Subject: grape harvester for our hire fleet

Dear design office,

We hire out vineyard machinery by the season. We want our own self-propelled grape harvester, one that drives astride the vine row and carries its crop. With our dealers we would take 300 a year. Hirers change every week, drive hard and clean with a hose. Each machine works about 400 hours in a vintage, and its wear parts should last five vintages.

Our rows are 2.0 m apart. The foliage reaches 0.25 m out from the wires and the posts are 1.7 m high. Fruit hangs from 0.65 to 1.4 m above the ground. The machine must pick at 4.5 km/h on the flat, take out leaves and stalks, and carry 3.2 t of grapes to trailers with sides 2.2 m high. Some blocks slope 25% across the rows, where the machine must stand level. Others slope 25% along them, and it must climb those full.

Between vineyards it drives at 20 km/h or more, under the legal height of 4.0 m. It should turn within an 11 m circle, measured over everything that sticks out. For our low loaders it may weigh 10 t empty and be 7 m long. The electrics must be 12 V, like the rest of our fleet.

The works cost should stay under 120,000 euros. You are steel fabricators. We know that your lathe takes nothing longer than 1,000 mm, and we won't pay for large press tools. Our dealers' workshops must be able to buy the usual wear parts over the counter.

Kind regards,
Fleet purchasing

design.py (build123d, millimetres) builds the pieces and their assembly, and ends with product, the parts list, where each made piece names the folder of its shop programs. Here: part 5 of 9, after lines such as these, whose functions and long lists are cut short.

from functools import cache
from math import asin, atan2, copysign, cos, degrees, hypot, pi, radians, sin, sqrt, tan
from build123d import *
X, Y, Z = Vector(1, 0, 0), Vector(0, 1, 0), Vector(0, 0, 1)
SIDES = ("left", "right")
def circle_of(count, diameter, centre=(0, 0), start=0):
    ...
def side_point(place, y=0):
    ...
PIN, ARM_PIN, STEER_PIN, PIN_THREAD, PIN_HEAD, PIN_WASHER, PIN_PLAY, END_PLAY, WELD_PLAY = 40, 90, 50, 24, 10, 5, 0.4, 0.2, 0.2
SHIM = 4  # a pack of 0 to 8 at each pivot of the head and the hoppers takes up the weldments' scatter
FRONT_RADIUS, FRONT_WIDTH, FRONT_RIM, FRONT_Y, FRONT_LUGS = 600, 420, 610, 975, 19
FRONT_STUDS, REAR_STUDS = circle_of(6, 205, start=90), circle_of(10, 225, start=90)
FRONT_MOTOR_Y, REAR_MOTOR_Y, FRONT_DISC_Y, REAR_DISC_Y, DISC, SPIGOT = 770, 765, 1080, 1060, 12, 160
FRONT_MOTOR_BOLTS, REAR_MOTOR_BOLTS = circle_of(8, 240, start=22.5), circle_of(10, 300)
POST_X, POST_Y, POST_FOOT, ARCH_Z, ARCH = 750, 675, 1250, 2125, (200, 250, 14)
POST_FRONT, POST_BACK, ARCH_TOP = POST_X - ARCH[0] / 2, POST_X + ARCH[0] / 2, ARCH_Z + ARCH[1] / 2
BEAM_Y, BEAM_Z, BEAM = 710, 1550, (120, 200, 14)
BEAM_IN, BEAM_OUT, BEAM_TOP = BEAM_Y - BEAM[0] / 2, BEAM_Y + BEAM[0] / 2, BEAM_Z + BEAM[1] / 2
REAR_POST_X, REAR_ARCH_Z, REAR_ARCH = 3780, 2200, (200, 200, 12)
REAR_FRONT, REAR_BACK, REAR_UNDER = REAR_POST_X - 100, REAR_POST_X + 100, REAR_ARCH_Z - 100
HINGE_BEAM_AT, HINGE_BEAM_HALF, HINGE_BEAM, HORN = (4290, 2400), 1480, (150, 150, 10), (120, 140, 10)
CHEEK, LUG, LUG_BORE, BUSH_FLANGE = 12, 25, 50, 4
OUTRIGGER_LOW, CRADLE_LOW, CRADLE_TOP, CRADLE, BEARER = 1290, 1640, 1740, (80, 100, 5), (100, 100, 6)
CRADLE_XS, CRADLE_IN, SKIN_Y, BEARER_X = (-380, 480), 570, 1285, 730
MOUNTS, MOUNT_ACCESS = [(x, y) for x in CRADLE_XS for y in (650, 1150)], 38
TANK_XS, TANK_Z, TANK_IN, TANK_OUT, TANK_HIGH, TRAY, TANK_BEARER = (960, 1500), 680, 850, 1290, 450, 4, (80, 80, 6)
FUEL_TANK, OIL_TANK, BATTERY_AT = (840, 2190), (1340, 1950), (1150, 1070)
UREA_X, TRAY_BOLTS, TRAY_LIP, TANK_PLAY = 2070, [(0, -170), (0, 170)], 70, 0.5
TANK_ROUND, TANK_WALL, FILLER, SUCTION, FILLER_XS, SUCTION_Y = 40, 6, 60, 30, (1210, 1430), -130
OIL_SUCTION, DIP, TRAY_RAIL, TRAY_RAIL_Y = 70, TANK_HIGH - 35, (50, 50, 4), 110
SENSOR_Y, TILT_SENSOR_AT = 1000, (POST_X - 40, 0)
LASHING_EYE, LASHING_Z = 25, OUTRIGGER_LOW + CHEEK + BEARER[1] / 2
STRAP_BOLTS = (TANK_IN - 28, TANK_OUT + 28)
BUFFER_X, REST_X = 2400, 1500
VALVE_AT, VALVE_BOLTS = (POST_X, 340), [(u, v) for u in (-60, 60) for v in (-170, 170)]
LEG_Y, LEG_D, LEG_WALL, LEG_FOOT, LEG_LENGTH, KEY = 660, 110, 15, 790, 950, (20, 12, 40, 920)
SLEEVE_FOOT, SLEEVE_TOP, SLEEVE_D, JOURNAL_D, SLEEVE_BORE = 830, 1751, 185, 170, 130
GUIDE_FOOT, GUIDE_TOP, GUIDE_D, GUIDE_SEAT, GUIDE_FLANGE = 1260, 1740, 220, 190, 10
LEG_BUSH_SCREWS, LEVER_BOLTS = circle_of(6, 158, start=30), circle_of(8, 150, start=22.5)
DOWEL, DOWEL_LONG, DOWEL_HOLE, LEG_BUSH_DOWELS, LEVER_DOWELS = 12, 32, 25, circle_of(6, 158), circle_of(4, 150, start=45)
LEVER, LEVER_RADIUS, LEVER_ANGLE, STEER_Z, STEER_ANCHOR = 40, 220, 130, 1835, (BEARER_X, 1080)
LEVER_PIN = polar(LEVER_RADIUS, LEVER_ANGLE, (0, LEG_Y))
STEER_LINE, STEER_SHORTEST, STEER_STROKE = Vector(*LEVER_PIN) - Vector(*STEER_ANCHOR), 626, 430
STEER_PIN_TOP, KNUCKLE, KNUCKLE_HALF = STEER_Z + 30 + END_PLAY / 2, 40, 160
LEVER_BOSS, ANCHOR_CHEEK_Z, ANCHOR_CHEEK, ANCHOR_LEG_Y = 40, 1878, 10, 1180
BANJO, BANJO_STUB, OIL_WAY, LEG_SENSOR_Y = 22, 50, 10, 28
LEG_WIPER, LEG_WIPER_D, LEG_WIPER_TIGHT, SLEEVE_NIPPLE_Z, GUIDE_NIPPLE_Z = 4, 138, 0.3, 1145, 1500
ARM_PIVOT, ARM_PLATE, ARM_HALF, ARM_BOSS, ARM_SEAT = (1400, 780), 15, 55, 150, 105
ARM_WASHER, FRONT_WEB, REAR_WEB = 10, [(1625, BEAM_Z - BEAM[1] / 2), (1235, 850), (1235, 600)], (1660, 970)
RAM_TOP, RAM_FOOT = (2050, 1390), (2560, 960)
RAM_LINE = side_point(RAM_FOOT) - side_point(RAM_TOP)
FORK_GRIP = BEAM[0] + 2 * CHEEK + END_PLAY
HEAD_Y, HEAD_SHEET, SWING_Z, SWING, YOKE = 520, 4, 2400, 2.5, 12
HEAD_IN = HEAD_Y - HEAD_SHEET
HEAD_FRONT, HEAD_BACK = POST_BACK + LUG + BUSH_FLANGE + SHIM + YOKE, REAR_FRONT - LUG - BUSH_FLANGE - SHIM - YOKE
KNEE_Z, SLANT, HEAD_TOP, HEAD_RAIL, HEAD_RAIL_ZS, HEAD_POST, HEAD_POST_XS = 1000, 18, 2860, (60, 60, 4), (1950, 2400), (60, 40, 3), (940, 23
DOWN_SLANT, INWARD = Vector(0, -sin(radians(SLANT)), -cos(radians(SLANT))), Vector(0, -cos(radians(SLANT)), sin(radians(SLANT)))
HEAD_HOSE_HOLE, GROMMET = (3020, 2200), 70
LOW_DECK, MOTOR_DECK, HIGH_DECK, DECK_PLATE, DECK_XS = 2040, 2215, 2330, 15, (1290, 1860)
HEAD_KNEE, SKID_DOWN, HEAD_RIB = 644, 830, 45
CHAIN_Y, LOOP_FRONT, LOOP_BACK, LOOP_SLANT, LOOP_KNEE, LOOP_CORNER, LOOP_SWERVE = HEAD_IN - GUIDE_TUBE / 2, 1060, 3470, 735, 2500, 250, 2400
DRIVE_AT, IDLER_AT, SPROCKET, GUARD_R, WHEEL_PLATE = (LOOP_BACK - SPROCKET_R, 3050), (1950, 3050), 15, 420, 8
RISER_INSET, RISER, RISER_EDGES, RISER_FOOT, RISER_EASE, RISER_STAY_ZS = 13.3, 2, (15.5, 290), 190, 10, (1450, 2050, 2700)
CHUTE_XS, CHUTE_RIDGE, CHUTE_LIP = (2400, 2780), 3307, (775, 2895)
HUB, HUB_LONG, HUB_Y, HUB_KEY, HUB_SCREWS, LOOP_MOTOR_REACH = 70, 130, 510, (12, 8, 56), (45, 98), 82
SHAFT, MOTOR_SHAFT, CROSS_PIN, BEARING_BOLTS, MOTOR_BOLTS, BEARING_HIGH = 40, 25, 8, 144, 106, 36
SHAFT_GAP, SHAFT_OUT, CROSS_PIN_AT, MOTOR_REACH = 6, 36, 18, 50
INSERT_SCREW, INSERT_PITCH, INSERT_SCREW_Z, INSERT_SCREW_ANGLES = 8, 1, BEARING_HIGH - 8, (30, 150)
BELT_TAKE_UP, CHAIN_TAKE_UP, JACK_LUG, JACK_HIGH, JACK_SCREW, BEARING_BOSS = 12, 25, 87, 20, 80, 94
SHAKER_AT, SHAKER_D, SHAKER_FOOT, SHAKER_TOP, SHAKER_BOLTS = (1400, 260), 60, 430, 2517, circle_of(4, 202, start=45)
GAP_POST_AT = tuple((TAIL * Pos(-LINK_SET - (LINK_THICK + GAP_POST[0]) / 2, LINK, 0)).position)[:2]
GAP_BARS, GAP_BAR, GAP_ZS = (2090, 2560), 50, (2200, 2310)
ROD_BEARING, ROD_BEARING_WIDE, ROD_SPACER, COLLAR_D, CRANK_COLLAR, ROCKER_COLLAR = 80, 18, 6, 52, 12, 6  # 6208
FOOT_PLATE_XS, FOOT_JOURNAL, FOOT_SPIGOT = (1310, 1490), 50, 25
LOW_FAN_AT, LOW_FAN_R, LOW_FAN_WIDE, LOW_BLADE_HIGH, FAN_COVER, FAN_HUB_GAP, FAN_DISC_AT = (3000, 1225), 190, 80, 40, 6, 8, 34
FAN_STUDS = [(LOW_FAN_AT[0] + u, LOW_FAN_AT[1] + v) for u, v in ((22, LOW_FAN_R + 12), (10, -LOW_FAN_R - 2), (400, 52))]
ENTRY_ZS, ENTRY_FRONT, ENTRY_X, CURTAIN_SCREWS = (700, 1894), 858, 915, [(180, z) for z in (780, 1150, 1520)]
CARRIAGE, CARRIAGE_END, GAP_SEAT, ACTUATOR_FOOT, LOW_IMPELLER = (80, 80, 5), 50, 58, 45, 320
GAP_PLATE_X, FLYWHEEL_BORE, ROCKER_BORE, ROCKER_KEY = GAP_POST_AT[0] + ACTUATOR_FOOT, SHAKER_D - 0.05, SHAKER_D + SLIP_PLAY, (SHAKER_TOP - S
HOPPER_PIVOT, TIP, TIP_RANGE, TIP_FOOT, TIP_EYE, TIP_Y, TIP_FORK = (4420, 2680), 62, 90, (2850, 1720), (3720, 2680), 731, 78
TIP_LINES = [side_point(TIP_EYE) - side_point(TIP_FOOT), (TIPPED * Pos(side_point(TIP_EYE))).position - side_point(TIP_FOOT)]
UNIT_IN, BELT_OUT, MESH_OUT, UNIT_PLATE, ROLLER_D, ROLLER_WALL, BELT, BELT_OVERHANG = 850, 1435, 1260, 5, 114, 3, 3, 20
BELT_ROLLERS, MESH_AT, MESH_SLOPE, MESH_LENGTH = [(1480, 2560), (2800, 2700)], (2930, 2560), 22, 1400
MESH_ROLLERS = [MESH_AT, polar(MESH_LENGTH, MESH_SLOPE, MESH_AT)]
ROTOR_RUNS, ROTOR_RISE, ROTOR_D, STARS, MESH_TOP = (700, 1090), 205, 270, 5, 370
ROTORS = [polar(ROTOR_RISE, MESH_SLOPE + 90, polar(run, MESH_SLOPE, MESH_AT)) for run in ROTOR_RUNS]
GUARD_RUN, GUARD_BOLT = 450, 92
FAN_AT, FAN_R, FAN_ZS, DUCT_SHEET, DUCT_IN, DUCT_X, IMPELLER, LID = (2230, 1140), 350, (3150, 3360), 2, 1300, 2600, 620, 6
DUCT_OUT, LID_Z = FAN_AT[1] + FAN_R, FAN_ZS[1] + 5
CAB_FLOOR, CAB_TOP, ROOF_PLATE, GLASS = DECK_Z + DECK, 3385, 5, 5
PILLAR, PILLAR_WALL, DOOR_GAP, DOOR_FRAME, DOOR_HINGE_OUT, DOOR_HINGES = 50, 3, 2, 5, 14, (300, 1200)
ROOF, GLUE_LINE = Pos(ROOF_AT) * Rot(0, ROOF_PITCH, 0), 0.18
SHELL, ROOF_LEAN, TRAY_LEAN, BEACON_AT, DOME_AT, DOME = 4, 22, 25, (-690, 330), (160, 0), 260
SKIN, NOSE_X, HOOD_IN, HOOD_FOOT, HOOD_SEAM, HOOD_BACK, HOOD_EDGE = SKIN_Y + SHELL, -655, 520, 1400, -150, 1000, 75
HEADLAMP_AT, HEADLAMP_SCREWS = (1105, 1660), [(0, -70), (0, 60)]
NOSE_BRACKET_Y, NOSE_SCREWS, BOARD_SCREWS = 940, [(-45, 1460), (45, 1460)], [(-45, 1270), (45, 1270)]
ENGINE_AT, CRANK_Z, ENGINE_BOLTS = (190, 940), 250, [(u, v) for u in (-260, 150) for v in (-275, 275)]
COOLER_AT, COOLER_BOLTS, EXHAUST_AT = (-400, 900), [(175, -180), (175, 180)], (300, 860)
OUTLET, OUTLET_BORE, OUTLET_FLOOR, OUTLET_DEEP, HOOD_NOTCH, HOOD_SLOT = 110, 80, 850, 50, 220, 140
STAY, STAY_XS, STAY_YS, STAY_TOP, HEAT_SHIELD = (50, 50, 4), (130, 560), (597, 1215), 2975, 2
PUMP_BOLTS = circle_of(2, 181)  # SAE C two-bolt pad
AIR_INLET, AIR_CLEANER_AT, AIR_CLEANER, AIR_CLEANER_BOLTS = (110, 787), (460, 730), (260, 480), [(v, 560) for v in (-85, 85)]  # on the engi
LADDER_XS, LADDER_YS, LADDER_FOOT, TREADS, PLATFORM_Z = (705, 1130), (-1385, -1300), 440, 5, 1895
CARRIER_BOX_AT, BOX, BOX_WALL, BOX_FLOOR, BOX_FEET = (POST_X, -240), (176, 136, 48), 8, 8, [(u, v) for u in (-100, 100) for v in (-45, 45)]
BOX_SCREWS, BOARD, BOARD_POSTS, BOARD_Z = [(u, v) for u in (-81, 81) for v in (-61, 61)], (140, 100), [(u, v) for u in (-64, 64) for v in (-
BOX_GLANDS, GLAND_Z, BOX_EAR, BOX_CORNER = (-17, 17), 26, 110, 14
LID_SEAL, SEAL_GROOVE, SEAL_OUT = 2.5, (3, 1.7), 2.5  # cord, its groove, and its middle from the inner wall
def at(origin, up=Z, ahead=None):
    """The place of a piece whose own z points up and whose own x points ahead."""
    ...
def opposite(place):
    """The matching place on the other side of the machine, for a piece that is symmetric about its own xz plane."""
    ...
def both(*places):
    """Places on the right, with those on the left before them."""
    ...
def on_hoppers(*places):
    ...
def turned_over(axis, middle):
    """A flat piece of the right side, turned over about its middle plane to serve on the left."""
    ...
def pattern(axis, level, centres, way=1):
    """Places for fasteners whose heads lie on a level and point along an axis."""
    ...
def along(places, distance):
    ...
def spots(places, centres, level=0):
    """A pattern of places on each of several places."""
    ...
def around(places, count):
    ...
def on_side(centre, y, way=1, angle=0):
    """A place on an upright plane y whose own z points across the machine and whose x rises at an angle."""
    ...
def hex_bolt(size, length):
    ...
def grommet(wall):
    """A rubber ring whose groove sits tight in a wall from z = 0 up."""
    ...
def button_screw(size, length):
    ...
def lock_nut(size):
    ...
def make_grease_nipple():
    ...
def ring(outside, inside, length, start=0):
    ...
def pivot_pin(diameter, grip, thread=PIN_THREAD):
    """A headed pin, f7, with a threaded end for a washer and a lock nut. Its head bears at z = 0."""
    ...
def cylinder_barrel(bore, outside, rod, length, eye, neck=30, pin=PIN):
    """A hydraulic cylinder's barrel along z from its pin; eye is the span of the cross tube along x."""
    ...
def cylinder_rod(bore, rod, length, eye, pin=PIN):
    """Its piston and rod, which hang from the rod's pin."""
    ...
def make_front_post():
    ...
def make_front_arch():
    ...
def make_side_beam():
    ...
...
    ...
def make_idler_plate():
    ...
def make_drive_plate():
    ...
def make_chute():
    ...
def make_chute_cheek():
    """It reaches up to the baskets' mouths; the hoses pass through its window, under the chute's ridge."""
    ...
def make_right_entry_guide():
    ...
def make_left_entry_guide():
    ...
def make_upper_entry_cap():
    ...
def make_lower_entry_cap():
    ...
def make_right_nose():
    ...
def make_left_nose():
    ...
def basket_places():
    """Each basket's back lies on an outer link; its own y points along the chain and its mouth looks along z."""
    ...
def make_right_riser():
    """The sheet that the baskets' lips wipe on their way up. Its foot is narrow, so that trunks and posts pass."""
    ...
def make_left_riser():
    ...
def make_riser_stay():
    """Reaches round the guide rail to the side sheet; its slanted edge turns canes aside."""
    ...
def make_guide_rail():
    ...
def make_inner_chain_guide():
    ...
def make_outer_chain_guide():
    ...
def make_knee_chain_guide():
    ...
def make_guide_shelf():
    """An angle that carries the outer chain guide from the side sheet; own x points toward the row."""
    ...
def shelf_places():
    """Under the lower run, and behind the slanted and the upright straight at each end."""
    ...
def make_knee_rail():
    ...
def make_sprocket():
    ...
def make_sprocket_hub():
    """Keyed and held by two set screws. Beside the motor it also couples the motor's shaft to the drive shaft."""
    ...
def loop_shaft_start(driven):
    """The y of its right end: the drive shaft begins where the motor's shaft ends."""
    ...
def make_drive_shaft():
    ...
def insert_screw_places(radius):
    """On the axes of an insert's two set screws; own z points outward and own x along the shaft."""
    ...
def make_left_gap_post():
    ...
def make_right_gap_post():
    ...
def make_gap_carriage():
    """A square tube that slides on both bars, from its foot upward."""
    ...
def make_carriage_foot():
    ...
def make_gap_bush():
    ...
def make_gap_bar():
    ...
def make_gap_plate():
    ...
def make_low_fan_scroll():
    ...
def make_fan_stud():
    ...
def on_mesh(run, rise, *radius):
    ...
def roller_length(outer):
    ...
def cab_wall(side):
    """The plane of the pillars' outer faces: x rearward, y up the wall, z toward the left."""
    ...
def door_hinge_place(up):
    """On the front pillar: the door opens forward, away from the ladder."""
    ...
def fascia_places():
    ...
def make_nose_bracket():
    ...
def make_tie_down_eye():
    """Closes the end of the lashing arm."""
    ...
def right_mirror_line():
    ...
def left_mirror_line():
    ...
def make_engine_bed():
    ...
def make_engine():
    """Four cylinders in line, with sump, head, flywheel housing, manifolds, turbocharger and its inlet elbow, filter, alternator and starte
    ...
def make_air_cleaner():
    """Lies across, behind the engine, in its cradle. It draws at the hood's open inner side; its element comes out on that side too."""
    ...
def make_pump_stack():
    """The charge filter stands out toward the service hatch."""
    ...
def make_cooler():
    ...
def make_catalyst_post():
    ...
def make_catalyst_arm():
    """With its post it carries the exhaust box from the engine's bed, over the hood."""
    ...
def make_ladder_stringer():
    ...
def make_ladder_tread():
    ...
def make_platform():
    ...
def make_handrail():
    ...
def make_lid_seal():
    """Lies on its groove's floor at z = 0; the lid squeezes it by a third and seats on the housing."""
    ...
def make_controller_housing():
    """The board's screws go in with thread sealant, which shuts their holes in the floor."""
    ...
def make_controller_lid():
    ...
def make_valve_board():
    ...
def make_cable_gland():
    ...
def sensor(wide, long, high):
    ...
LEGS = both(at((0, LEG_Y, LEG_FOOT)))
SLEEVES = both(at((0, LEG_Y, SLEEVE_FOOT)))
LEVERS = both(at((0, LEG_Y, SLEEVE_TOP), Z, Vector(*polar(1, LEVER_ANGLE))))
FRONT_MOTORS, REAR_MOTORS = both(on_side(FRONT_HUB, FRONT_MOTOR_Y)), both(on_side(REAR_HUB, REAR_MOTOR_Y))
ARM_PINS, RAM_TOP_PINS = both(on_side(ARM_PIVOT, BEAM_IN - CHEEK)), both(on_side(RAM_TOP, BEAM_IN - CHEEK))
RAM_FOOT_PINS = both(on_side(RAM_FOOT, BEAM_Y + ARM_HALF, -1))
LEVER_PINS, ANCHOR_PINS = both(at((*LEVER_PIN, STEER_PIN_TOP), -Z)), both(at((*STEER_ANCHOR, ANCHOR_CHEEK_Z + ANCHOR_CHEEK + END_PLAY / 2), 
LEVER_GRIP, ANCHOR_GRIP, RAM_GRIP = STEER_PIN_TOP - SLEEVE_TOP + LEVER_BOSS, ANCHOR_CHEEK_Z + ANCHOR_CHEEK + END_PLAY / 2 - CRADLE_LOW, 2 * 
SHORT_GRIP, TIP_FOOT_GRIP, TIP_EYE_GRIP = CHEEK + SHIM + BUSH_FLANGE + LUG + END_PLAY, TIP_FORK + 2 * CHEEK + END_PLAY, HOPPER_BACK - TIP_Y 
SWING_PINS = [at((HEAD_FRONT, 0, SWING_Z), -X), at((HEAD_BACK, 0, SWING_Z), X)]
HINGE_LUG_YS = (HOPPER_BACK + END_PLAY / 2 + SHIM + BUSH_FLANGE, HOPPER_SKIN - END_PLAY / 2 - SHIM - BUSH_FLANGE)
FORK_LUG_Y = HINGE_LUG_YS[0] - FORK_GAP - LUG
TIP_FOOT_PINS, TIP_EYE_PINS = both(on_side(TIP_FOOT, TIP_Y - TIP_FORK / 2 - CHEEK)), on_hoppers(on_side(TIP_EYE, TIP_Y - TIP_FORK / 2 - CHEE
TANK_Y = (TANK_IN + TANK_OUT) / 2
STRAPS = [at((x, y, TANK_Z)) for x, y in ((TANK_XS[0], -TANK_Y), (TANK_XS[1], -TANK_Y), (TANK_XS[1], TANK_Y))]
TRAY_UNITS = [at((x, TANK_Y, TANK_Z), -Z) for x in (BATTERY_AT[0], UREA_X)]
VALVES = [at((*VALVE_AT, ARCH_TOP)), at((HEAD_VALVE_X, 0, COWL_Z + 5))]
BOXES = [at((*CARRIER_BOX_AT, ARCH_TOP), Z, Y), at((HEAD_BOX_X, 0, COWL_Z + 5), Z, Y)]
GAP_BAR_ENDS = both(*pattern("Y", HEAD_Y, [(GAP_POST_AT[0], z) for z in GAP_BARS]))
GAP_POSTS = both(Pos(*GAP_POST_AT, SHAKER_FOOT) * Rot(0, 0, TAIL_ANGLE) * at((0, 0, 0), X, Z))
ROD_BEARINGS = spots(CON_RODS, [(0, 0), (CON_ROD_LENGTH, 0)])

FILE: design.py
ROD_PIN_ENDS = along(ROD_BEARINGS[1:], ROD_BEARING_WIDE)
PLATE_Y = HEAD_Y + WHEEL_PLATE
LOOP_MOTOR, DRIVE_BEARING, IDLER_BEARINGS = [on_side(DRIVE_AT, PLATE_Y, 1, 90)], [on_side(DRIVE_AT, -PLATE_Y, -1)], both(on_side(IDLER_AT, PLATE_Y))
DRIVE_HUBS, IDLER_HUBS = (both(on_side(centre, HUB_Y, -1)) for centre in (DRIVE_AT, IDLER_AT))
DRIVE_SHAFT, IDLER_SHAFT = on_side(DRIVE_AT, loop_shaft_start(True), -1), on_side(IDLER_AT, loop_shaft_start(False), -1)
LOOP_JACKS = both(on_side(IDLER_AT, PLATE_Y, 1, 90))
BELT_JACKS = on_hoppers(on_side(BELT_ROLLERS[1], UNIT_IN, -1), on_side(BELT_ROLLERS[1], BELT_OUT))
MESH_JACKS = on_hoppers(on_side(MESH_AT, UNIT_IN, -1, MESH_SLOPE + 180), on_side(MESH_AT, MESH_OUT, 1, MESH_SLOPE + 180))
LOW_FANS = both(on_side(LOW_FAN_AT, HEAD_Y + LOW_FAN_WIDE + FAN_COVER))

FAN_LIDS = on_hoppers(at((*FAN_AT, LID_Z)))
FAN_MOTORS = along(FAN_LIDS, LID)
BELT_MOTORS, MESH_MOTORS = on_hoppers(on_side(BELT_ROLLERS[0], UNIT_IN, -1, 90)), on_hoppers(on_side(MESH_ROLLERS[1], UNIT_IN, -1, MESH_SLOPE + 90))
FIRST_ROTOR_MOTORS, SECOND_ROTOR_MOTORS = (on_hoppers(on_side(rotor, UNIT_IN, -1, MESH_SLOPE)) for rotor in ROTORS)
BELT_IDLERS, MESH_IDLERS = on_hoppers(on_side(BELT_ROLLERS[1], UNIT_IN, -1, 90)), on_hoppers(on_side(MESH_AT, UNIT_IN, -1, MESH_SLOPE + 90))
GUARDS = on_hoppers(on_side(on_mesh(GUARD_RUN, 20), MESH_OUT, 1, MESH_SLOPE + 90))

LEFT_WALL, RIGHT_WALL = (Location(cab_wall(side)) for side in SIDES)
DOOR_HINGE_SEATS = [door_hinge_place(up) for up in DOOR_HINGES]
ROOF_LAMPS = [ROOF * place for place in fascia_places()]
HEADLAMPS = [at((NOSE_X, side * HEADLAMP_AT[0], HEADLAMP_AT[1]), -X, -Y) for side in (-1, 1)]
NOSE_BRACKETS = both(Pos(0, NOSE_BRACKET_Y, 0))
ENGINE, COOLER = at((*ENGINE_AT, CAB_FLOOR)), at((*COOLER_AT, CAB_FLOOR))
PUMPS, EXHAUST = at((ENGINE_AT[0] + 380, ENGINE_AT[1], CAB_FLOOR + CRANK_Z), X, Y), at((*EXHAUST_AT, CAB_FLOOR + OUTLET_FLOOR))
MIRRORS = [at(line()[-1]) for line in (left_mirror_line, right_mirror_line)]


def behind(places, distance):
    """Places at a distance behind others, which look the other way."""
    return [place * Pos(0, 0, -distance) * Rot(180, 0, 0) for place in places]


def nut_places(motors, outer):
    """Inside both plates of a cleaning unit: behind its motors and their far bearings."""
    places = []
    for driven in zip(*motors):
        places += behind(spots(driven, circle_of(2, MOTOR_BOLTS)) + spots(behind(driven, outer - UNIT_IN), circle_of(2, BEARING_BOLTS)), UNIT_PLATE)
    return places


def jack_screws(seats):
    return [seat * at((-BEARING_BOSS / 2 - JACK_SCREW, 0, JACK_HIGH), -X) for seat in seats]


def jack_nuts(seats):
    return [seat * at((-JACK_LUG, 0, JACK_HIGH), X) for seat in seats]


def hub_screws(hubs):
    return [hub * at((-SHAFT / 2 - 16, 0, z), -X) for hub in hubs for z in HUB_SCREWS]


def insert_screws(seats):
    return [seat * place for seat in seats for place in insert_screw_places(SHAFT / 2 + INSERT_SCREW)]


def far_and_near(seats, outer):
    """Both bearing seats of an idling shaft of a cleaning unit."""
    return [place for seat in seats for place in (seat, *behind([seat], outer - UNIT_IN))]


def roller_discs(seats, outer):
    return [place for seat in seats for run in (47, 38 + roller_length(outer)) for place in behind([seat], run)]


def stars(seats):
    pitch = (MESH_OUT - UNIT_IN) / (STARS + 1)
    return [place * Rot(0, 0, 30 * k) for seat in seats for k in range(STARS) for place in behind([seat], pitch * (k + 1))]


def blades(seats, high):
    """The left scrolls are of the other hand, so their impellers' blades are turned over."""
    return [place * turn for seat, turn in zip(seats, (turned_over("Z", high / 2), Location())) for place in around([seat], 6)]


def cross_pins(motors, length):
    return [place * at((-length / 2, 0, -SHAFT_GAP - CROSS_PIN_AT), X) for place in motors]


def belt_places(start, end, outer):
    way = (side_point(end) - side_point(start)).normalized()
    return on_hoppers(at(side_point(start, (UNIT_IN + outer) / 2), way.cross(Y), way))


def all_baskets():
    places = basket_places()
    return [*map(opposite, places), *places]


# ---------------------------------------------------------------- lists of copies
LOTS = {}


def copies(name, piece, places, use=None):
    """Copies of a piece. Their names and places are kept as a lot, by the piece's name and its use."""
    first = 1 + sum(len(lot) for key, lot in LOTS.items() if key.partition(", ")[0] == name)
    LOTS[f"{name}, {use}" if use else name] = {f"{name}-{first + k}": place for k, place in enumerate(places)}
    return [place * piece for place in places]


def of(side, *lots):
    """The names of the copies in these lots: on the left, on the right, or with None all of them."""
    names = []
    for lot in lots:
        own = f"{side} {lot}".capitalize()
        whole = list(LOTS[own if own in LOTS else lot])
        half = len(whole) // 2
        names += whole if side is None or own in LOTS else whole[:half] if side == "left" else whole[half:]
    return names


def joined(how, first, second, crossed=False):
    """Joins two lots: each copy to its own share of the other lot, or, crossed, to all on its side."""
    if crossed:
        return [[a, b, how] for side in SIDES for a in of(side, first) for b in of(side, second)]
    a, b = of(None, first), of(None, second)
    count = max(len(a), len(b))
    return [[a[k * len(a) // count], b[k * len(b) // count], how] for k in range(count)]


def welded_nuts(lot, unit):
    """Joins each nut or lug of a cleaning unit to the plate that it stands on."""
    joins = []
    for side in SIDES:
        for nut in of(side, lot):
            plate = "Inner" if abs(LOTS[lot][nut].position.Y) < UNIT_IN + 2 * UNIT_PLATE else "Outer"
            joins.append([nut, *of(side, f"{plate} {unit} side"), "weld"])
    return joins


def path_of(side, name, moves):
    """Moves in a copy's own frame as a path; on the left their y is reversed."""
    frame = Plane(next(lot[name] for lot in LOTS.values() if name in lot))
    return tuple(tuple(round(v, 3) + 0 for v in frame.x_dir * m.X + frame.y_dir * m.Y * (-1 if side == "left" else 1) + frame.z_dir * m.Z) for m in moves)


def put(side, lots, *moves, singly=False, only=None):
    """Steps that put in a lot, or the lots of one bought unit. The moves lead outward from each copy's place."""
    units, steps = list(zip(*(of(side, lot) for lot in (lots if isinstance(lots, list) else [lots])))), {}
    for unit in [units[k] for k in only] if only else units:
        steps.setdefault((path_of(side, unit[0], moves), (singly or len(unit) > 1) and unit), []).extend(unit)
    return [{"put": names, "path": path} for (path, _), names in steps.items()]


def group(side, name, moves, steps):
    """Steps that build a group aside and put it in. The moves are in the frame of its first copy; without any it is wound in."""
    name, first = f"{side} {name}" if side else name, steps[0]
    while "group" in first:
        first = first["steps"][0]
    return [{"group": name, "steps": steps}, {"put": ["@" + name], **({"path": path_of(side, first["put"][0], moves)} if moves else {"in_place": "wound"})}]


def on_each_side(steps):
    return [step for side in SIDES for step in steps(side)]


def lead(diameter, *runs):
    """A hose or cable. Each run is clipped to one body along its corners; between two runs it hangs free."""
    through = []
    for body, corners in runs:
        corners = [Vector(p) for p in corners]
        legs = [b - a for a, b in zip(corners, corners[1:])]
        room = [leg.length / (1.01 if k in (0, len(legs) - 1) else 2.02) for k, leg in enumerate(legs)]
        ways = [leg.normalized() for leg in legs]
        through.append([body, corners[0], ways[0]])
        for k, corner in enumerate(corners[1:-1]):
            setback = min(4.3 * diameter * tan(radians(ways[k].get_angle(ways[k + 1])) / 2), *room[k : k + 2])
            through += [[body, corner - ways[k] * setback, ways[k]], [body, corner + ways[k + 1] * setback, ways[k + 1]]]
        through.append([body, corners[-1], ways[-1]])
    return {"d": diameter, "finish": "black rubber", "through": through}


def made(name, material, finish, **words):
    return {name: {"folder": name.lower().replace(" ", "_"), "material": material, "finish": finish, **words}}


if __name__ == "__main__":
    assembly = Compound(children=[
        *copies("Front arch", make_front_arch(), [at((POST_X, -POST_Y, ARCH_Z), Z, Y)]),  # Front arch
        *copies("Front post", make_front_post(), both(at((POST_X, POST_Y, POST_FOOT), Y, Z))),  # Front post
        *copies("Side beam", make_side_beam(), both(at((POST_BACK, BEAM_Y, BEAM_Z)))),  # Side beam
        *copies("Rear post", make_rear_post(), both(at((REAR_POST_X, BEAM_Y, BEAM_TOP), X, Z))),  # Rear post
        *copies("Rear arch", make_rear_arch(), [at((REAR_POST_X, -BEAM_OUT, REAR_ARCH_Z), Z, Y)]),  # Rear arch
        *copies("Arch brace", make_arch_brace(), [Pos(REAR_POST_X, -BEAM_IN, REAR_UNDER) * Rot(0, 0, 180), Pos(REAR_POST_X, BEAM_IN, REAR_UNDER)]),  # Arch brace
        *copies("Horn", make_horn(), both(at((REAR_BACK, BEAM_Y, HINGE_BEAM_AT[1] - HINGE_BEAM_AT[0] + REAR_BACK), Z - X, Z + X))),  # Horn
        *copies("Hinge beam", make_hinge_beam(), [at(side_point(HINGE_BEAM_AT, -HINGE_BEAM_HALF), Z + X, Y)]),  # Hinge beam
        *copies("Hinge lug", make_hinge_lug(), both(Pos(0, HINGE_LUG_YS[0] + LUG / 2, 0), Pos(0, HINGE_LUG_YS[1] - LUG / 2, 0))),  # Hinge lug
        *copies("Hinge lug", make_hinge_lug(), both(Pos(0, FORK_LUG_Y + LUG / 2, 0)), "fork"),  # Hinge lug
        *copies("Swing lug", make_swing_lug(), [Pos(POST_BACK + LUG / 2, 0, SWING_Z), Pos(REAR_FRONT - LUG / 2, 0, SWING_Z)]),  # Swing lug
        *copies("Hanger", make_hanger(), both(Pos(0, BEAM_IN - CHEEK / 2, 0), Pos(0, BEAM_OUT + CHEEK / 2, 0))),  # Hanger
        *copies("Front hanger web", make_front_hanger_web(), both(Pos(0, BEAM_Y, 0))),  # Front hanger web
        *copies("Rear hanger web", make_rear_hanger_web(), both(Pos(0, BEAM_Y, 0))),  # Rear hanger web
        *copies("Inner tipping lug", make_inner_tipping_lug(), both(Pos(0, TIP_Y - (TIP_FORK + CHEEK) / 2, 0))),  # Inner tipping lug
        *copies("Outer tipping lug", make_outer_tipping_lug(), both(Pos(0, TIP_Y + (TIP_FORK + CHEEK) / 2, 0))),  # Outer tipping lug
        *copies("Lower outrigger", make_lower_outrigger(), [turned_over("Z", OUTRIGGER_LOW + CHEEK / 2), Location()]),  # Lower outrigger
        *copies("Outrigger web", make_outrigger_web(), both(Pos(0, LEG_Y - 85, 0), Pos(0, LEG_Y + 115, 0))),  # Outrigger web
        *copies("Upper outrigger", make_upper_outrigger(), [turned_over("Z", CRADLE_LOW - CHEEK / 2), Location()]),  # Upper outrigger
        *copies("Leg guide", make_leg_guide(), both(at((0, LEG_Y, GUIDE_FOOT)))),  # Leg guide
        *copies("Deck bearer", make_deck_bearer(), both(at((BEARER_X, POST_Y + ARCH[1] / 2, CRADLE_TOP - 50), Z, Y))),  # Deck bearer
        *copies("Anchor leg", make_anchor_leg(), both(Pos(0, ANCHOR_LEG_Y + CHEEK / 2, 0))),  # Anchor leg
        *copies("Anchor cheek", make_anchor_cheek(), [turned_over("Z", ANCHOR_CHEEK_Z + ANCHOR_CHEEK / 2), Location()]),  # Anchor cheek
        *copies("Cradle tube", make_cradle_tube(), both(*(at((x, CRADLE_IN, CRADLE_TOP - 50), Z, Y) for x in CRADLE_XS))),  # Cradle tube
        *copies("Cradle rail", make_cradle_rail(), both(at((CRADLE_XS[0] - CRADLE[0] / 2, SKIN_Y - CRADLE[0] / 2, CRADLE_TOP - 50)))),  # Cradle rail
        *copies("Nose bracket", make_nose_bracket(), NOSE_BRACKETS),  # Nose bracket
        *copies("Lashing arm", make_lashing_arm(), both(at((-GUIDE_D / 2, LEG_Y, LASHING_Z), Z, -X))),  # Lashing arm
        *copies("Tie down eye", make_tie_down_eye(), [Pos(NOSE_X + SHELL + 6 + LASHING_EYE / 2, 0, 0) * turn for turn in (Rot(0, 0, 180), Location())]),  # Tie down eye
        *copies("Tank bearer", make_tank_bearer(), both(*(at((x, BEAM_OUT + CHEEK, TANK_Z - TANK_BEARER[1] / 2), Z, Y) for x in TANK_XS))),  # Tank bearer
        *copies("Tank tray", make_tank_tray(), both(Pos(0, TANK_Y, 0))),  # Tank tray
        *copies("Tray rail", make_tray_rail(), both(*(at((TANK_XS[1] + TANK_BEARER[0] / 2, TANK_Y + s * TRAY_RAIL_Y, TANK_Z - TRAY_RAIL[1] / 2)) for s in (-1, 1)))),  # Tray rail
        *copies("Tank stop", make_tank_stop(), [Pos(x + s * (TRAY / 2 + TANK_PLAY), TANK_Y, TANK_Z + TRAY) for x, s in zip(OIL_TANK, (-1, 1))]),  # Tank stop
        *copies("Ladder stringer", make_ladder_stringer(), [Pos(x, 0, 0) for x in LADDER_XS]),  # Ladder stringer
        *copies("Ladder tread", make_ladder_tread(), [Pos(sum(LADDER_XS) / 2, 0, PLATFORM_Z - 280 * (k + 1)) for k in range(TREADS)]),  # Ladder tread
        *copies("Platform", make_platform(), [Location()]),  # Platform
        *copies("Handrail", make_handrail(), [Location()]),  # Handrail
        *copies("Guide bush", make_guide_bush(), both(at((0, LEG_Y, GUIDE_FOOT)), at((0, LEG_Y, GUIDE_TOP), -Z))),  # Guide bush
        *copies("Lug bush", make_lug_bush(), both(on_side(HOPPER_PIVOT, HINGE_LUG_YS[0]), on_side(HOPPER_PIVOT, HINGE_LUG_YS[1], -1)), "hoppers"),  # Lug bush
        *copies("Lug bush", make_lug_bush(), along(SWING_PINS, YOKE + SHIM + BUSH_FLANGE), "head"),  # Lug bush
        *copies("Lug bush", make_lug_bush(), both(on_side(HOPPER_PIVOT, FORK_LUG_Y)), "fork"),  # Lug bush
        *copies("Hopper rest", make_hopper_rest(), both(at((REST_X, BEAM_Y, BEAM_TOP)))),  # Hopper rest
        *copies("Swing buffer", make_buffer(), both(on_side((BUFFER_X, BEAM_Z), BEAM_IN, -1))),  # Swing buffer
        *copies("Steering sleeve", make_steering_sleeve(), SLEEVES),  # Steering sleeve
        *copies("Leg bush", make_leg_bush(), SLEEVES),  # Leg bush
        *copies("Leg wiper", make_leg_wiper(), along(SLEEVES, -12)),  # Leg wiper
        *copies("Bolt M10x30", hex_bolt(10, 30), spots(behind(SLEEVES, 12), LEG_BUSH_SCREWS), "leg bush"),  # Bolt M10x30
        *copies("Steering dowel", make_dowel(), spots(SLEEVES, LEG_BUSH_DOWELS, -12), "leg bush"),  # Steering dowel
        *copies("Steering lever", make_steering_lever(), [LEVERS[0] * turned_over("Z", LEVER / 2), LEVERS[1]]),  # Steering lever
        *copies("Lever boss", make_lever_boss(), spots(LEVERS, [(LEVER_RADIUS, 0)], -LEVER_BOSS)),  # Lever boss
        *copies("Bolt M10x60", hex_bolt(10, 60), spots(SLEEVES, LEVER_BOLTS, SLEEVE_TOP - SLEEVE_FOOT + LEVER), "lever"),  # Bolt M10x60
        *copies("Steering dowel", make_dowel(), spots(SLEEVES, LEVER_DOWELS, SLEEVE_TOP - SLEEVE_FOOT - DOWEL_LONG / 2), "lever"),  # Steering dowel
        *copies("Knuckle top", make_knuckle_top(), both(at((0, LEG_Y, LEG_FOOT), Z, Y))),  # Knuckle top
        *copies("Leg", make_leg(), LEGS),  # Leg
        *copies("Knuckle plate", make_knuckle_plate(), both(Pos(0, FRONT_MOTOR_Y - 10, FRONT_RADIUS))),  # Knuckle plate
        *copies("Knuckle gusset", make_knuckle_gusset(), both(*(at((x, FRONT_MOTOR_Y - 20, LEG_FOOT - KNUCKLE), Z, -Y) for x in (-KNUCKLE_HALF, KNUCKLE_HALF)))),  # Knuckle gusset
        *copies("Leg key", parallel_key(LEG_D, *KEY), LEGS),  # Leg key
        *copies("Leg cylinder barrel", make_leg_barrel(), LEGS),  # Leg cylinder barrel
        *copies("Leg cylinder rod", make_leg_rod(), LEGS),  # Leg cylinder rod
        *copies("Bolt M20x70", hex_bolt(20, 70), behind(LEGS, KNUCKLE), "leg barrel"),  # Bolt M20x70
        *copies("Front motor", wheel_motor(200, 150, 280, FRONT_DISC_Y - FRONT_MOTOR_Y - 50, FRONT_MOTOR_BOLTS, 16), FRONT_MOTORS),  # Front motor
        *copies("Front hub", wheel_hub(176, FRONT_DISC_Y - FRONT_MOTOR_Y, FRONT_STUDS), FRONT_MOTORS),  # Front hub
        *copies("Bolt M16x50", hex_bolt(16, 50), spots(behind(FRONT_MOTORS, 20), FRONT_MOTOR_BOLTS), "front motor"),  # Bolt M16x50
        *copies("Banjo eye", make_banjo_eye(), along(LEVERS, LEVER)),  # Banjo eye
        *copies("Banjo bolt", make_banjo_bolt(), along(LEVERS, LEVER + BANJO)),  # Banjo bolt
        *copies("Steering cylinder barrel", cylinder_barrel(70, 84, 36, 585, (CRADLE_TOP + END_PLAY / 2 - STEER_Z, ANCHOR_CHEEK_Z - END_PLAY / 2 - STEER_Z), pin=STEER_PIN), both(at((*STEER_ANCHOR, STEER_Z), STEER_LINE, Z))),  # Steering cylinder barrel

        *copies("Steering cylinder rod", cylinder_rod(70, 36, 556, (SLEEVE_TOP + LEVER + END_PLAY / 2 - STEER_Z, 30), STEER_PIN), both(at((*LEVER_PIN, STEER_Z), STEER_LINE, Z))),  # Steering cylinder rod
        *copies("Lever pin", pivot_pin(STEER_PIN, LEVER_GRIP), LEVER_PINS),  # Lever pin
        *copies("Pin washer", ring(72, 25, PIN_WASHER), along(LEVER_PINS, LEVER_GRIP), "lever pin"),  # Pin washer
        *copies("Lock nut M24", lock_nut(24), along(LEVER_PINS, LEVER_GRIP + PIN_WASHER), "lever pin"),  # Lock nut M24
        *copies("Anchor pin", pivot_pin(STEER_PIN, ANCHOR_GRIP), ANCHOR_PINS),  # Anchor pin
        *copies("Pin washer", ring(72, 25, PIN_WASHER), along(ANCHOR_PINS, ANCHOR_GRIP), "anchor pin"),  # Pin washer
        *copies("Lock nut M24", lock_nut(24), along(ANCHOR_PINS, ANCHOR_GRIP + PIN_WASHER), "anchor pin"),  # Lock nut M24
        *copies("Outer arm plate", make_outer_arm_plate(), both(Pos(0, BEAM_Y + ARM_HALF - ARM_PLATE / 2, 0))),  # Outer arm plate
        *copies("Arm band", make_arm_band(), both(Pos(0, BEAM_Y, 0))),  # Arm band
        *copies("Inner arm plate", make_inner_arm_plate(), both(Pos(0, BEAM_Y - ARM_HALF + ARM_PLATE / 2, 0))),  # Inner arm plate
        *copies("Arm boss", make_arm_boss(), both(on_side(ARM_PIVOT, BEAM_Y))),  # Arm boss
        *copies("Arm bush", make_arm_bush(), both(on_side(ARM_PIVOT, BEAM_Y - ARM_HALF), on_side(ARM_PIVOT, BEAM_Y + ARM_HALF, -1))),  # Arm bush
        *copies("Grease nipple", make_grease_nipple(), both(at(side_point(ARM_PIVOT, BEAM_Y) - X * ARM_BOSS / 2, -X, Z))),  # Grease nipple
        *copies("Grease nipple", make_grease_nipple(), both(at((-GUIDE_D / 2, LEG_Y, GUIDE_NIPPLE_Z), -X, Z)), "leg guide"),  # Grease nipple
        *copies("Grease nipple", make_grease_nipple(), both(at((-SLEEVE_D / 2, LEG_Y, SLEEVE_NIPPLE_Z), -X, Z)), "sleeve"),  # Grease nipple
        *copies("Rear motor", wheel_motor(250, 115, 345, REAR_DISC_Y - REAR_MOTOR_Y - 50, REAR_MOTOR_BOLTS, 20), REAR_MOTORS),  # Rear motor
        *copies("Rear hub", wheel_hub(226, REAR_DISC_Y - REAR_MOTOR_Y, REAR_STUDS), REAR_MOTORS),  # Rear hub
        *copies("Bolt M20x45", hex_bolt(20, 45), spots(behind(REAR_MOTORS, ARM_PLATE), REAR_MOTOR_BOLTS), "rear motor"),  # Bolt M20x45
        *copies("Arm pin", pivot_pin(ARM_PIN, FORK_GRIP), ARM_PINS),  # Arm pin
        *copies("Arm washer", make_arm_washer(), along(ARM_PINS, FORK_GRIP)),  # Arm washer
        *copies("Lock nut M24", lock_nut(24), along(ARM_PINS, FORK_GRIP + ARM_WASHER), "arm pin"),  # Lock nut M24
        *copies("Arm cylinder barrel", cylinder_barrel(90, 106, 50, 555, (-59, 59)), both(at(side_point(RAM_TOP, BEAM_Y), RAM_LINE, Y))),  # Arm cylinder barrel
        *copies("Arm cylinder rod", cylinder_rod(90, 50, 592, (-39, 39)), both(at(side_point(RAM_FOOT, BEAM_Y), RAM_LINE, Y))),  # Arm cylinder rod
        *copies("Hanger pin", pivot_pin(PIN, FORK_GRIP), RAM_TOP_PINS),  # Hanger pin
        *copies("Pin washer", ring(72, 25, PIN_WASHER), along(RAM_TOP_PINS, FORK_GRIP), "hanger pin"),  # Pin washer
        *copies("Lock nut M24", lock_nut(24), along(RAM_TOP_PINS, FORK_GRIP + PIN_WASHER), "hanger pin"),  # Lock nut M24
        *copies("Ram pin", pivot_pin(PIN, RAM_GRIP), RAM_FOOT_PINS),  # Ram pin
        *copies("Pin washer", ring(72, 25, PIN_WASHER), along(RAM_FOOT_PINS, RAM_GRIP), "ram pin"),  # Pin washer
        *copies("Lock nut M24", lock_nut(24), along(RAM_FOOT_PINS, RAM_GRIP + PIN_WASHER), "ram pin"),  # Lock nut M24
        *copies("Inclinometer", sensor(50, 50, 24), [Pos(*TILT_SENSOR_AT, ARCH_TOP)]),  # Inclinometer
        *copies("Ground sensor", sensor(60, 60, 50), [at((TANK_XS[0], -SENSOR_Y, TANK_Z - TANK_BEARER[1]), -Z)]),  # Ground sensor
        *copies("Speed radar", sensor(80, 80, 55), [at((TANK_XS[0], SENSOR_Y, TANK_Z - TANK_BEARER[1]), -Z)]),  # Speed radar
        *copies("Fuel tank", make_fuel_tank(), [Pos(sum(FUEL_TANK) / 2, -TANK_Y, TANK_Z + TRAY)]),  # Fuel tank
        *copies("Fuel filler", tank_fitting(FILLER, 80, 20), [Pos(FILLER_XS[0], -TANK_Y, TANK_Z + TRAY + TANK_HIGH)]),  # Fuel filler
        *copies("Fuel suction fitting", dip_tube(SUCTION, 44), [Pos(FILLER_XS[0], -TANK_Y - SUCTION_Y, TANK_Z + TRAY + TANK_HIGH)]),  # Fuel suction fitting
        *copies("Oil tank", make_oil_tank(), [Pos(sum(OIL_TANK) / 2, TANK_Y, TANK_Z + TRAY)]),  # Oil tank
        *copies("Oil filler", tank_fitting(FILLER, 80, 20), [Pos(FILLER_XS[1], TANK_Y, TANK_Z + TRAY + TANK_HIGH)]),  # Oil filler
        *copies("Oil suction fitting", dip_tube(OIL_SUCTION, 90), [Pos(FILLER_XS[1], TANK_Y + s * SUCTION_Y, TANK_Z + TRAY + TANK_HIGH) for s in (1, -1)]),  # Oil suction fitting
        *copies("Tank strap", make_tank_strap(), STRAPS),  # Tank strap
        *copies("Bolt M10x16", hex_bolt(10, 16), spots(STRAPS, [(0, y - TANK_Y) for y in STRAP_BOLTS], 3), "straps"),  # Bolt M10x16
        *copies("Battery", make_battery(), [Pos(*BATTERY_AT, TANK_Z + TRAY)]),  # Battery
        *copies("Urea tank", make_urea_tank(), [Pos(UREA_X, TANK_Y, TANK_Z + TRAY)]),  # Urea tank
        *copies("Bolt M8x16", hex_bolt(8, 16), spots(TRAY_UNITS, TRAY_BOLTS), "trays"),  # Bolt M8x16
        *copies("Isolator", make_isolator(), both(*(Pos(x, y, CRADLE_TOP) for x, y in MOUNTS))),  # Isolator
        *copies("Bolt M16x30", hex_bolt(16, 30), both(*pattern("Z", CRADLE_TOP - CRADLE[2], MOUNTS, -1)), "mounts"),  # Bolt M16x30
        *copies("Engine bed", make_engine_bed(), [Location()]),  # Engine bed
        *copies("Catalyst post", make_catalyst_post(), [at((x, STAY_YS[0], CAB_FLOOR), Y, Z) for x in STAY_XS]),  # Catalyst post
        *copies("Catalyst arm", make_catalyst_arm(), [at((x, STAY_YS[0], STAY_TOP - STAY[1] / 2), Z, Y) for x in STAY_XS]),  # Catalyst arm
        *copies("Bolt M16x30", hex_bolt(16, 30), pattern("Z", CAB_FLOOR, MOUNTS), "engine bed"),  # Bolt M16x30
        *copies("Engine", make_engine(), [ENGINE]),  # Engine
        *copies("Pump stack", make_pump_stack(), [PUMPS]),  # Pump stack
        *copies("Bolt M16x45", hex_bolt(16, 45), spots([PUMPS], PUMP_BOLTS, 22), "pumps"),  # Bolt M16x45
        *copies("Air cleaner", make_air_cleaner(), [ENGINE]),  # Air cleaner
        *copies("Bolt M12x25", hex_bolt(12, 25), [ENGINE * place for place in pattern("X", 260, AIR_CLEANER_BOLTS)], "air cleaner"),  # Bolt M12x25
        *copies("Bolt M12x20", hex_bolt(12, 20), spots([ENGINE], ENGINE_BOLTS, 12), "engine"),  # Bolt M12x20
        *copies("Cooler pack", make_cooler(), [COOLER]),  # Cooler pack
        *copies("Bolt M12x16", hex_bolt(12, 16), spots([COOLER], COOLER_BOLTS, 10), "cooler"),  # Bolt M12x16
        *copies("Carrier valves", valve_block(10), VALVES[:1]),  # Carrier valves
        *copies("Bolt M10x20", hex_bolt(10, 20), spots(VALVES[:1], VALVE_BOLTS, 12), "carrier valves"),  # Bolt M10x20
        *copies("Controller housing", make_controller_housing(), BOXES[:1], "carrier"),  # Controller housing
        *copies("Board spacer", ring(8, 4.3, BOARD_Z - BOX_FLOOR), spots(BOXES[:1], BOARD_POSTS, BOX_FLOOR), "carrier"),  # Board spacer
        *copies("Valve board", make_valve_board(), along(BOXES[:1], BOARD_Z), "carrier"),  # Valve board
        *copies("Screw M4x12", button_screw(4, 12), spots(BOXES[:1], BOARD_POSTS, BOARD_Z + 1.6), "carrier board"),  # Screw M4x12
        *copies("Cable gland", make_cable_gland(), [box * at((end * BOX[0] / 2, v, GLAND_Z), X * end) for box in BOXES[:1] for end in (-1, 1) for v in BOX_GLANDS], "carrier"),  # Cable gland
        *copies("Lid seal", make_lid_seal(), along(BOXES[:1], BOX[2] - SEAL_GROOVE[1]), "carrier"),  # Lid seal
        *copies("Controller lid", make_controller_lid(), along(BOXES[:1], BOX[2]), "carrier"),  # Controller lid
        *copies("Screw M4x12", button_screw(4, 12), spots(BOXES[:1], BOX_SCREWS, BOX[2] + 3), "carrier lid"),  # Screw M4x12
        *copies("Bolt M6x16", hex_bolt(6, 16), spots(BOXES[:1], BOX_FEET, BOX_FLOOR), "carrier controller"),  # Bolt M6x16
        *copies("Tipping cylinder barrel", cylinder_barrel(80, 95, 50, 1200, (-38, 38), 62), [at(side_point(TIP_FOOT, side * TIP_Y), line, Y) for side, line in zip((-1, 1), TIP_LINES)]),  # Tipping cylinder barrel
        *copies("Tipping cylinder rod", cylinder_rod(80, 50, 1190, (-38, 38)), [at(side_point(TIP_FOOT, side * TIP_Y) + line, line, Y) for side, line in zip((-1, 1), TIP_LINES)]),  # Tipping cylinder rod
        *copies("Tipping foot pin", pivot_pin(PIN, TIP_FOOT_GRIP), TIP_FOOT_PINS),  # Tipping foot pin
        *copies("Pin washer", ring(72, 25, PIN_WASHER), along(TIP_FOOT_PINS, TIP_FOOT_GRIP), "tipping foot pin"),  # Pin washer
        *copies("Lock nut M24", lock_nut(24), along(TIP_FOOT_PINS, TIP_FOOT_GRIP + PIN_WASHER), "tipping foot pin"),  # Lock nut M24
        *copies("Right head side", make_right_head_side(), [Location()]),  # Right head side
        *copies("Lower deck", make_lower_deck(), [Pos(0, 0, LOW_DECK)]),  # Lower deck
        *copies("Upper deck", make_upper_deck(), [Pos(0, 0, HIGH_DECK)]),  # Upper deck
        *copies("Motor deck", make_motor_deck(), [Pos(0, 0, MOTOR_DECK)]),  # Motor deck
        *copies("Gap plate", make_gap_plate(), [Pos(GAP_PLATE_X, 0, 0)]),  # Gap plate
        *copies("Left head side", make_left_head_side(), [Location()]),  # Left head side
        *copies("Guide rail", make_guide_rail(), [Pos(LOOP_FRONT + LOOP_BACK, 0, 0) * Rot(0, 0, 180), Location()]),  # Guide rail
        *copies("Inner chain guide", make_inner_chain_guide(), [Pos(LOOP_FRONT + LOOP_BACK, 0, 0) * Rot(0, 0, 180), Location()]),  # Inner chain guide
        *copies("Outer chain guide", make_outer_chain_guide(), [Pos(LOOP_FRONT + LOOP_BACK, 0, 0) * Rot(0, 0, 180), Location()]),  # Outer chain guide
        *copies("Guide shelf", make_guide_shelf(), shelf_places()),  # Guide shelf
        *copies("Foot plate", make_foot_plate(), both(at((*SHAKER_AT, foot_level() + CHEEK / 2), Z, Y))),  # Foot plate
        *copies("Knee rail", make_knee_rail(), both(Pos(0, CHAIN_Y, 0))),  # Knee rail
        *copies("Knee chain guide", make_knee_chain_guide(), both(Pos(0, CHAIN_Y, 0))),  # Knee chain guide
        *copies("Riser stay", make_riser_stay(), [Pos(0, 0, z) * turn for turn in (Rot(180, 0, 0), Location()) for z in RISER_STAY_ZS]),  # Riser stay
        *copies("Left riser", make_left_riser(), [Location()]),  # Left riser
        *copies("Right riser", make_right_riser(), [Location()]),  # Right riser
        *copies("Yoke", make_yoke(), [Pos(HEAD_FRONT - YOKE, 0, 0), Pos(HEAD_BACK, 0, 0)]),  # Yoke
        *copies("Head rail", make_head_rail(), both(*(at((HEAD_FRONT, HEAD_Y + HEAD_RAIL[0] / 2, z)) for z in HEAD_RAIL_ZS))),  # Head rail
        *copies("Head post", make_head_post(), both(*(at((x, HEAD_Y + HEAD_POST[1] / 2, KNEE_Z + 100), -Y, Z) for x in HEAD_POST_XS))),  # Head post
        *copies("Skid", make_skid(), both(at(on_slant(HEAD_FRONT + 170, SKID_DOWN, HEAD_Y + HEAD_RAIL[0] / 2), -DOWN_SLANT, X))),  # Skid
        *copies("Head rib", make_head_rib(), [Pos(x, 0, 0) * turn for turn in (Rot(0, 0, 180), Location()) for x in FOOT_PLATE_XS]),  # Head rib
        *copies("Idler plate", make_idler_plate(), both(Pos(0, HEAD_Y + WHEEL_PLATE / 2, 0))),  # Idler plate
        *copies("Drive plate", make_drive_plate(), both(Pos(0, HEAD_Y + WHEEL_PLATE / 2, 0))),  # Drive plate
        *copies("Chute cheek", make_chute_cheek(), [Pos(CHUTE_XS[0] - 3, 0, 0), Pos(CHUTE_XS[1], 0, 0)]),  # Chute cheek
        *copies("Chute", make_chute(), [Location()]),  # Chute
        *copies("Low fan scroll", make_low_fan_scroll(), both(Pos(0, HEAD_Y + LOW_FAN_WIDE / 2, 0))),  # Low fan scroll
        *copies("Fan stud", make_fan_stud(), both(*pattern("Y", HEAD_Y, FAN_STUDS))),  # Fan stud
        *copies("Upper entry cap", make_upper_entry_cap(), [Pos(0, 0, ENTRY_ZS[1]) * turn for turn in (turned_over("Z", 3), Location())]),  # Upper entry cap
        *copies("Lower entry cap", make_lower_entry_cap(), [Pos(0, 0, ENTRY_ZS[0] - 6) * turn for turn in (turned_over("Z", 3), Location())]),  # Lower entry cap
        *copies("Left entry guide", make_left_entry_guide(), [Location()]),  # Left entry guide
        *copies("Left nose", make_left_nose(), [Location()]),  # Left nose
        *copies("Right entry guide", make_right_entry_guide(), [Location()]),  # Right entry guide
        *copies("Right nose", make_right_nose(), [Location()]),  # Right nose
        *copies("Left gap post", make_left_gap_post(), GAP_POSTS[:1]),  # Left gap post
        *copies("Carriage foot", make_carriage_foot(), both(Pos(*GAP_POST_AT, GAP_BARS[0] - CARRIAGE_END - 8))[:1], "left"),  # Carriage foot
        *copies("Gap carriage", make_gap_carriage(), both(at((*GAP_POST_AT, GAP_BARS[0] - CARRIAGE_END), Y, Z))[:1], "left"),  # Gap carriage
        *copies("Gap bush", make_gap_bush(), both(*(on_side((GAP_POST_AT[0], z), GAP_POST_AT[1] + CARRIAGE[1] / 2, -1) for z in GAP_BARS))[:2], "left"),  # Gap bush
        *copies("Right gap post", make_right_gap_post(), GAP_POSTS[1:]),  # Right gap post
        *copies("Carriage foot", make_carriage_foot(), both(Pos(*GAP_POST_AT, GAP_BARS[0] - CARRIAGE_END - 8))[1:], "right"),  # Carriage foot
        *copies("Gap carriage", make_gap_carriage(), both(at((*GAP_POST_AT, GAP_BARS[0] - CARRIAGE_END), Y, Z))[1:], "right"),  # Gap carriage
        *copies("Gap bush", make_gap_bush(), both(*(on_side((GAP_POST_AT[0], z), GAP_POST_AT[1] + CARRIAGE[1] / 2, -1) for z in GAP_BARS))[2:], "right"),  # Gap bush
        *copies("Head grommet", grommet(HEAD_SHEET), both(on_side(HEAD_HOSE_HOLE, HEAD_IN))),  # Head grommet
        *copies("Gap bar", make_gap_bar(), [on_side((GAP_POST_AT[0], z), 0) for z in GAP_BARS]),  # Gap bar
        *copies("End washer", ring(60, 22, 4), GAP_BAR_ENDS, "gap bars"),  # End washer
        *copies("Bolt M20x45", hex_bolt(20, 45), along(GAP_BAR_ENDS, 4), "gap bars"),  # Bolt M20x45
        *copies("Sprocket", make_sprocket(), both(on_side(DRIVE_AT, CHAIN_Y)), "drive"),  # Sprocket
        *copies("Drive shaft", make_drive_shaft(), [DRIVE_SHAFT]),  # Drive shaft
        *copies("Sprocket hub", make_sprocket_hub(), DRIVE_HUBS, "drive"),  # Sprocket hub
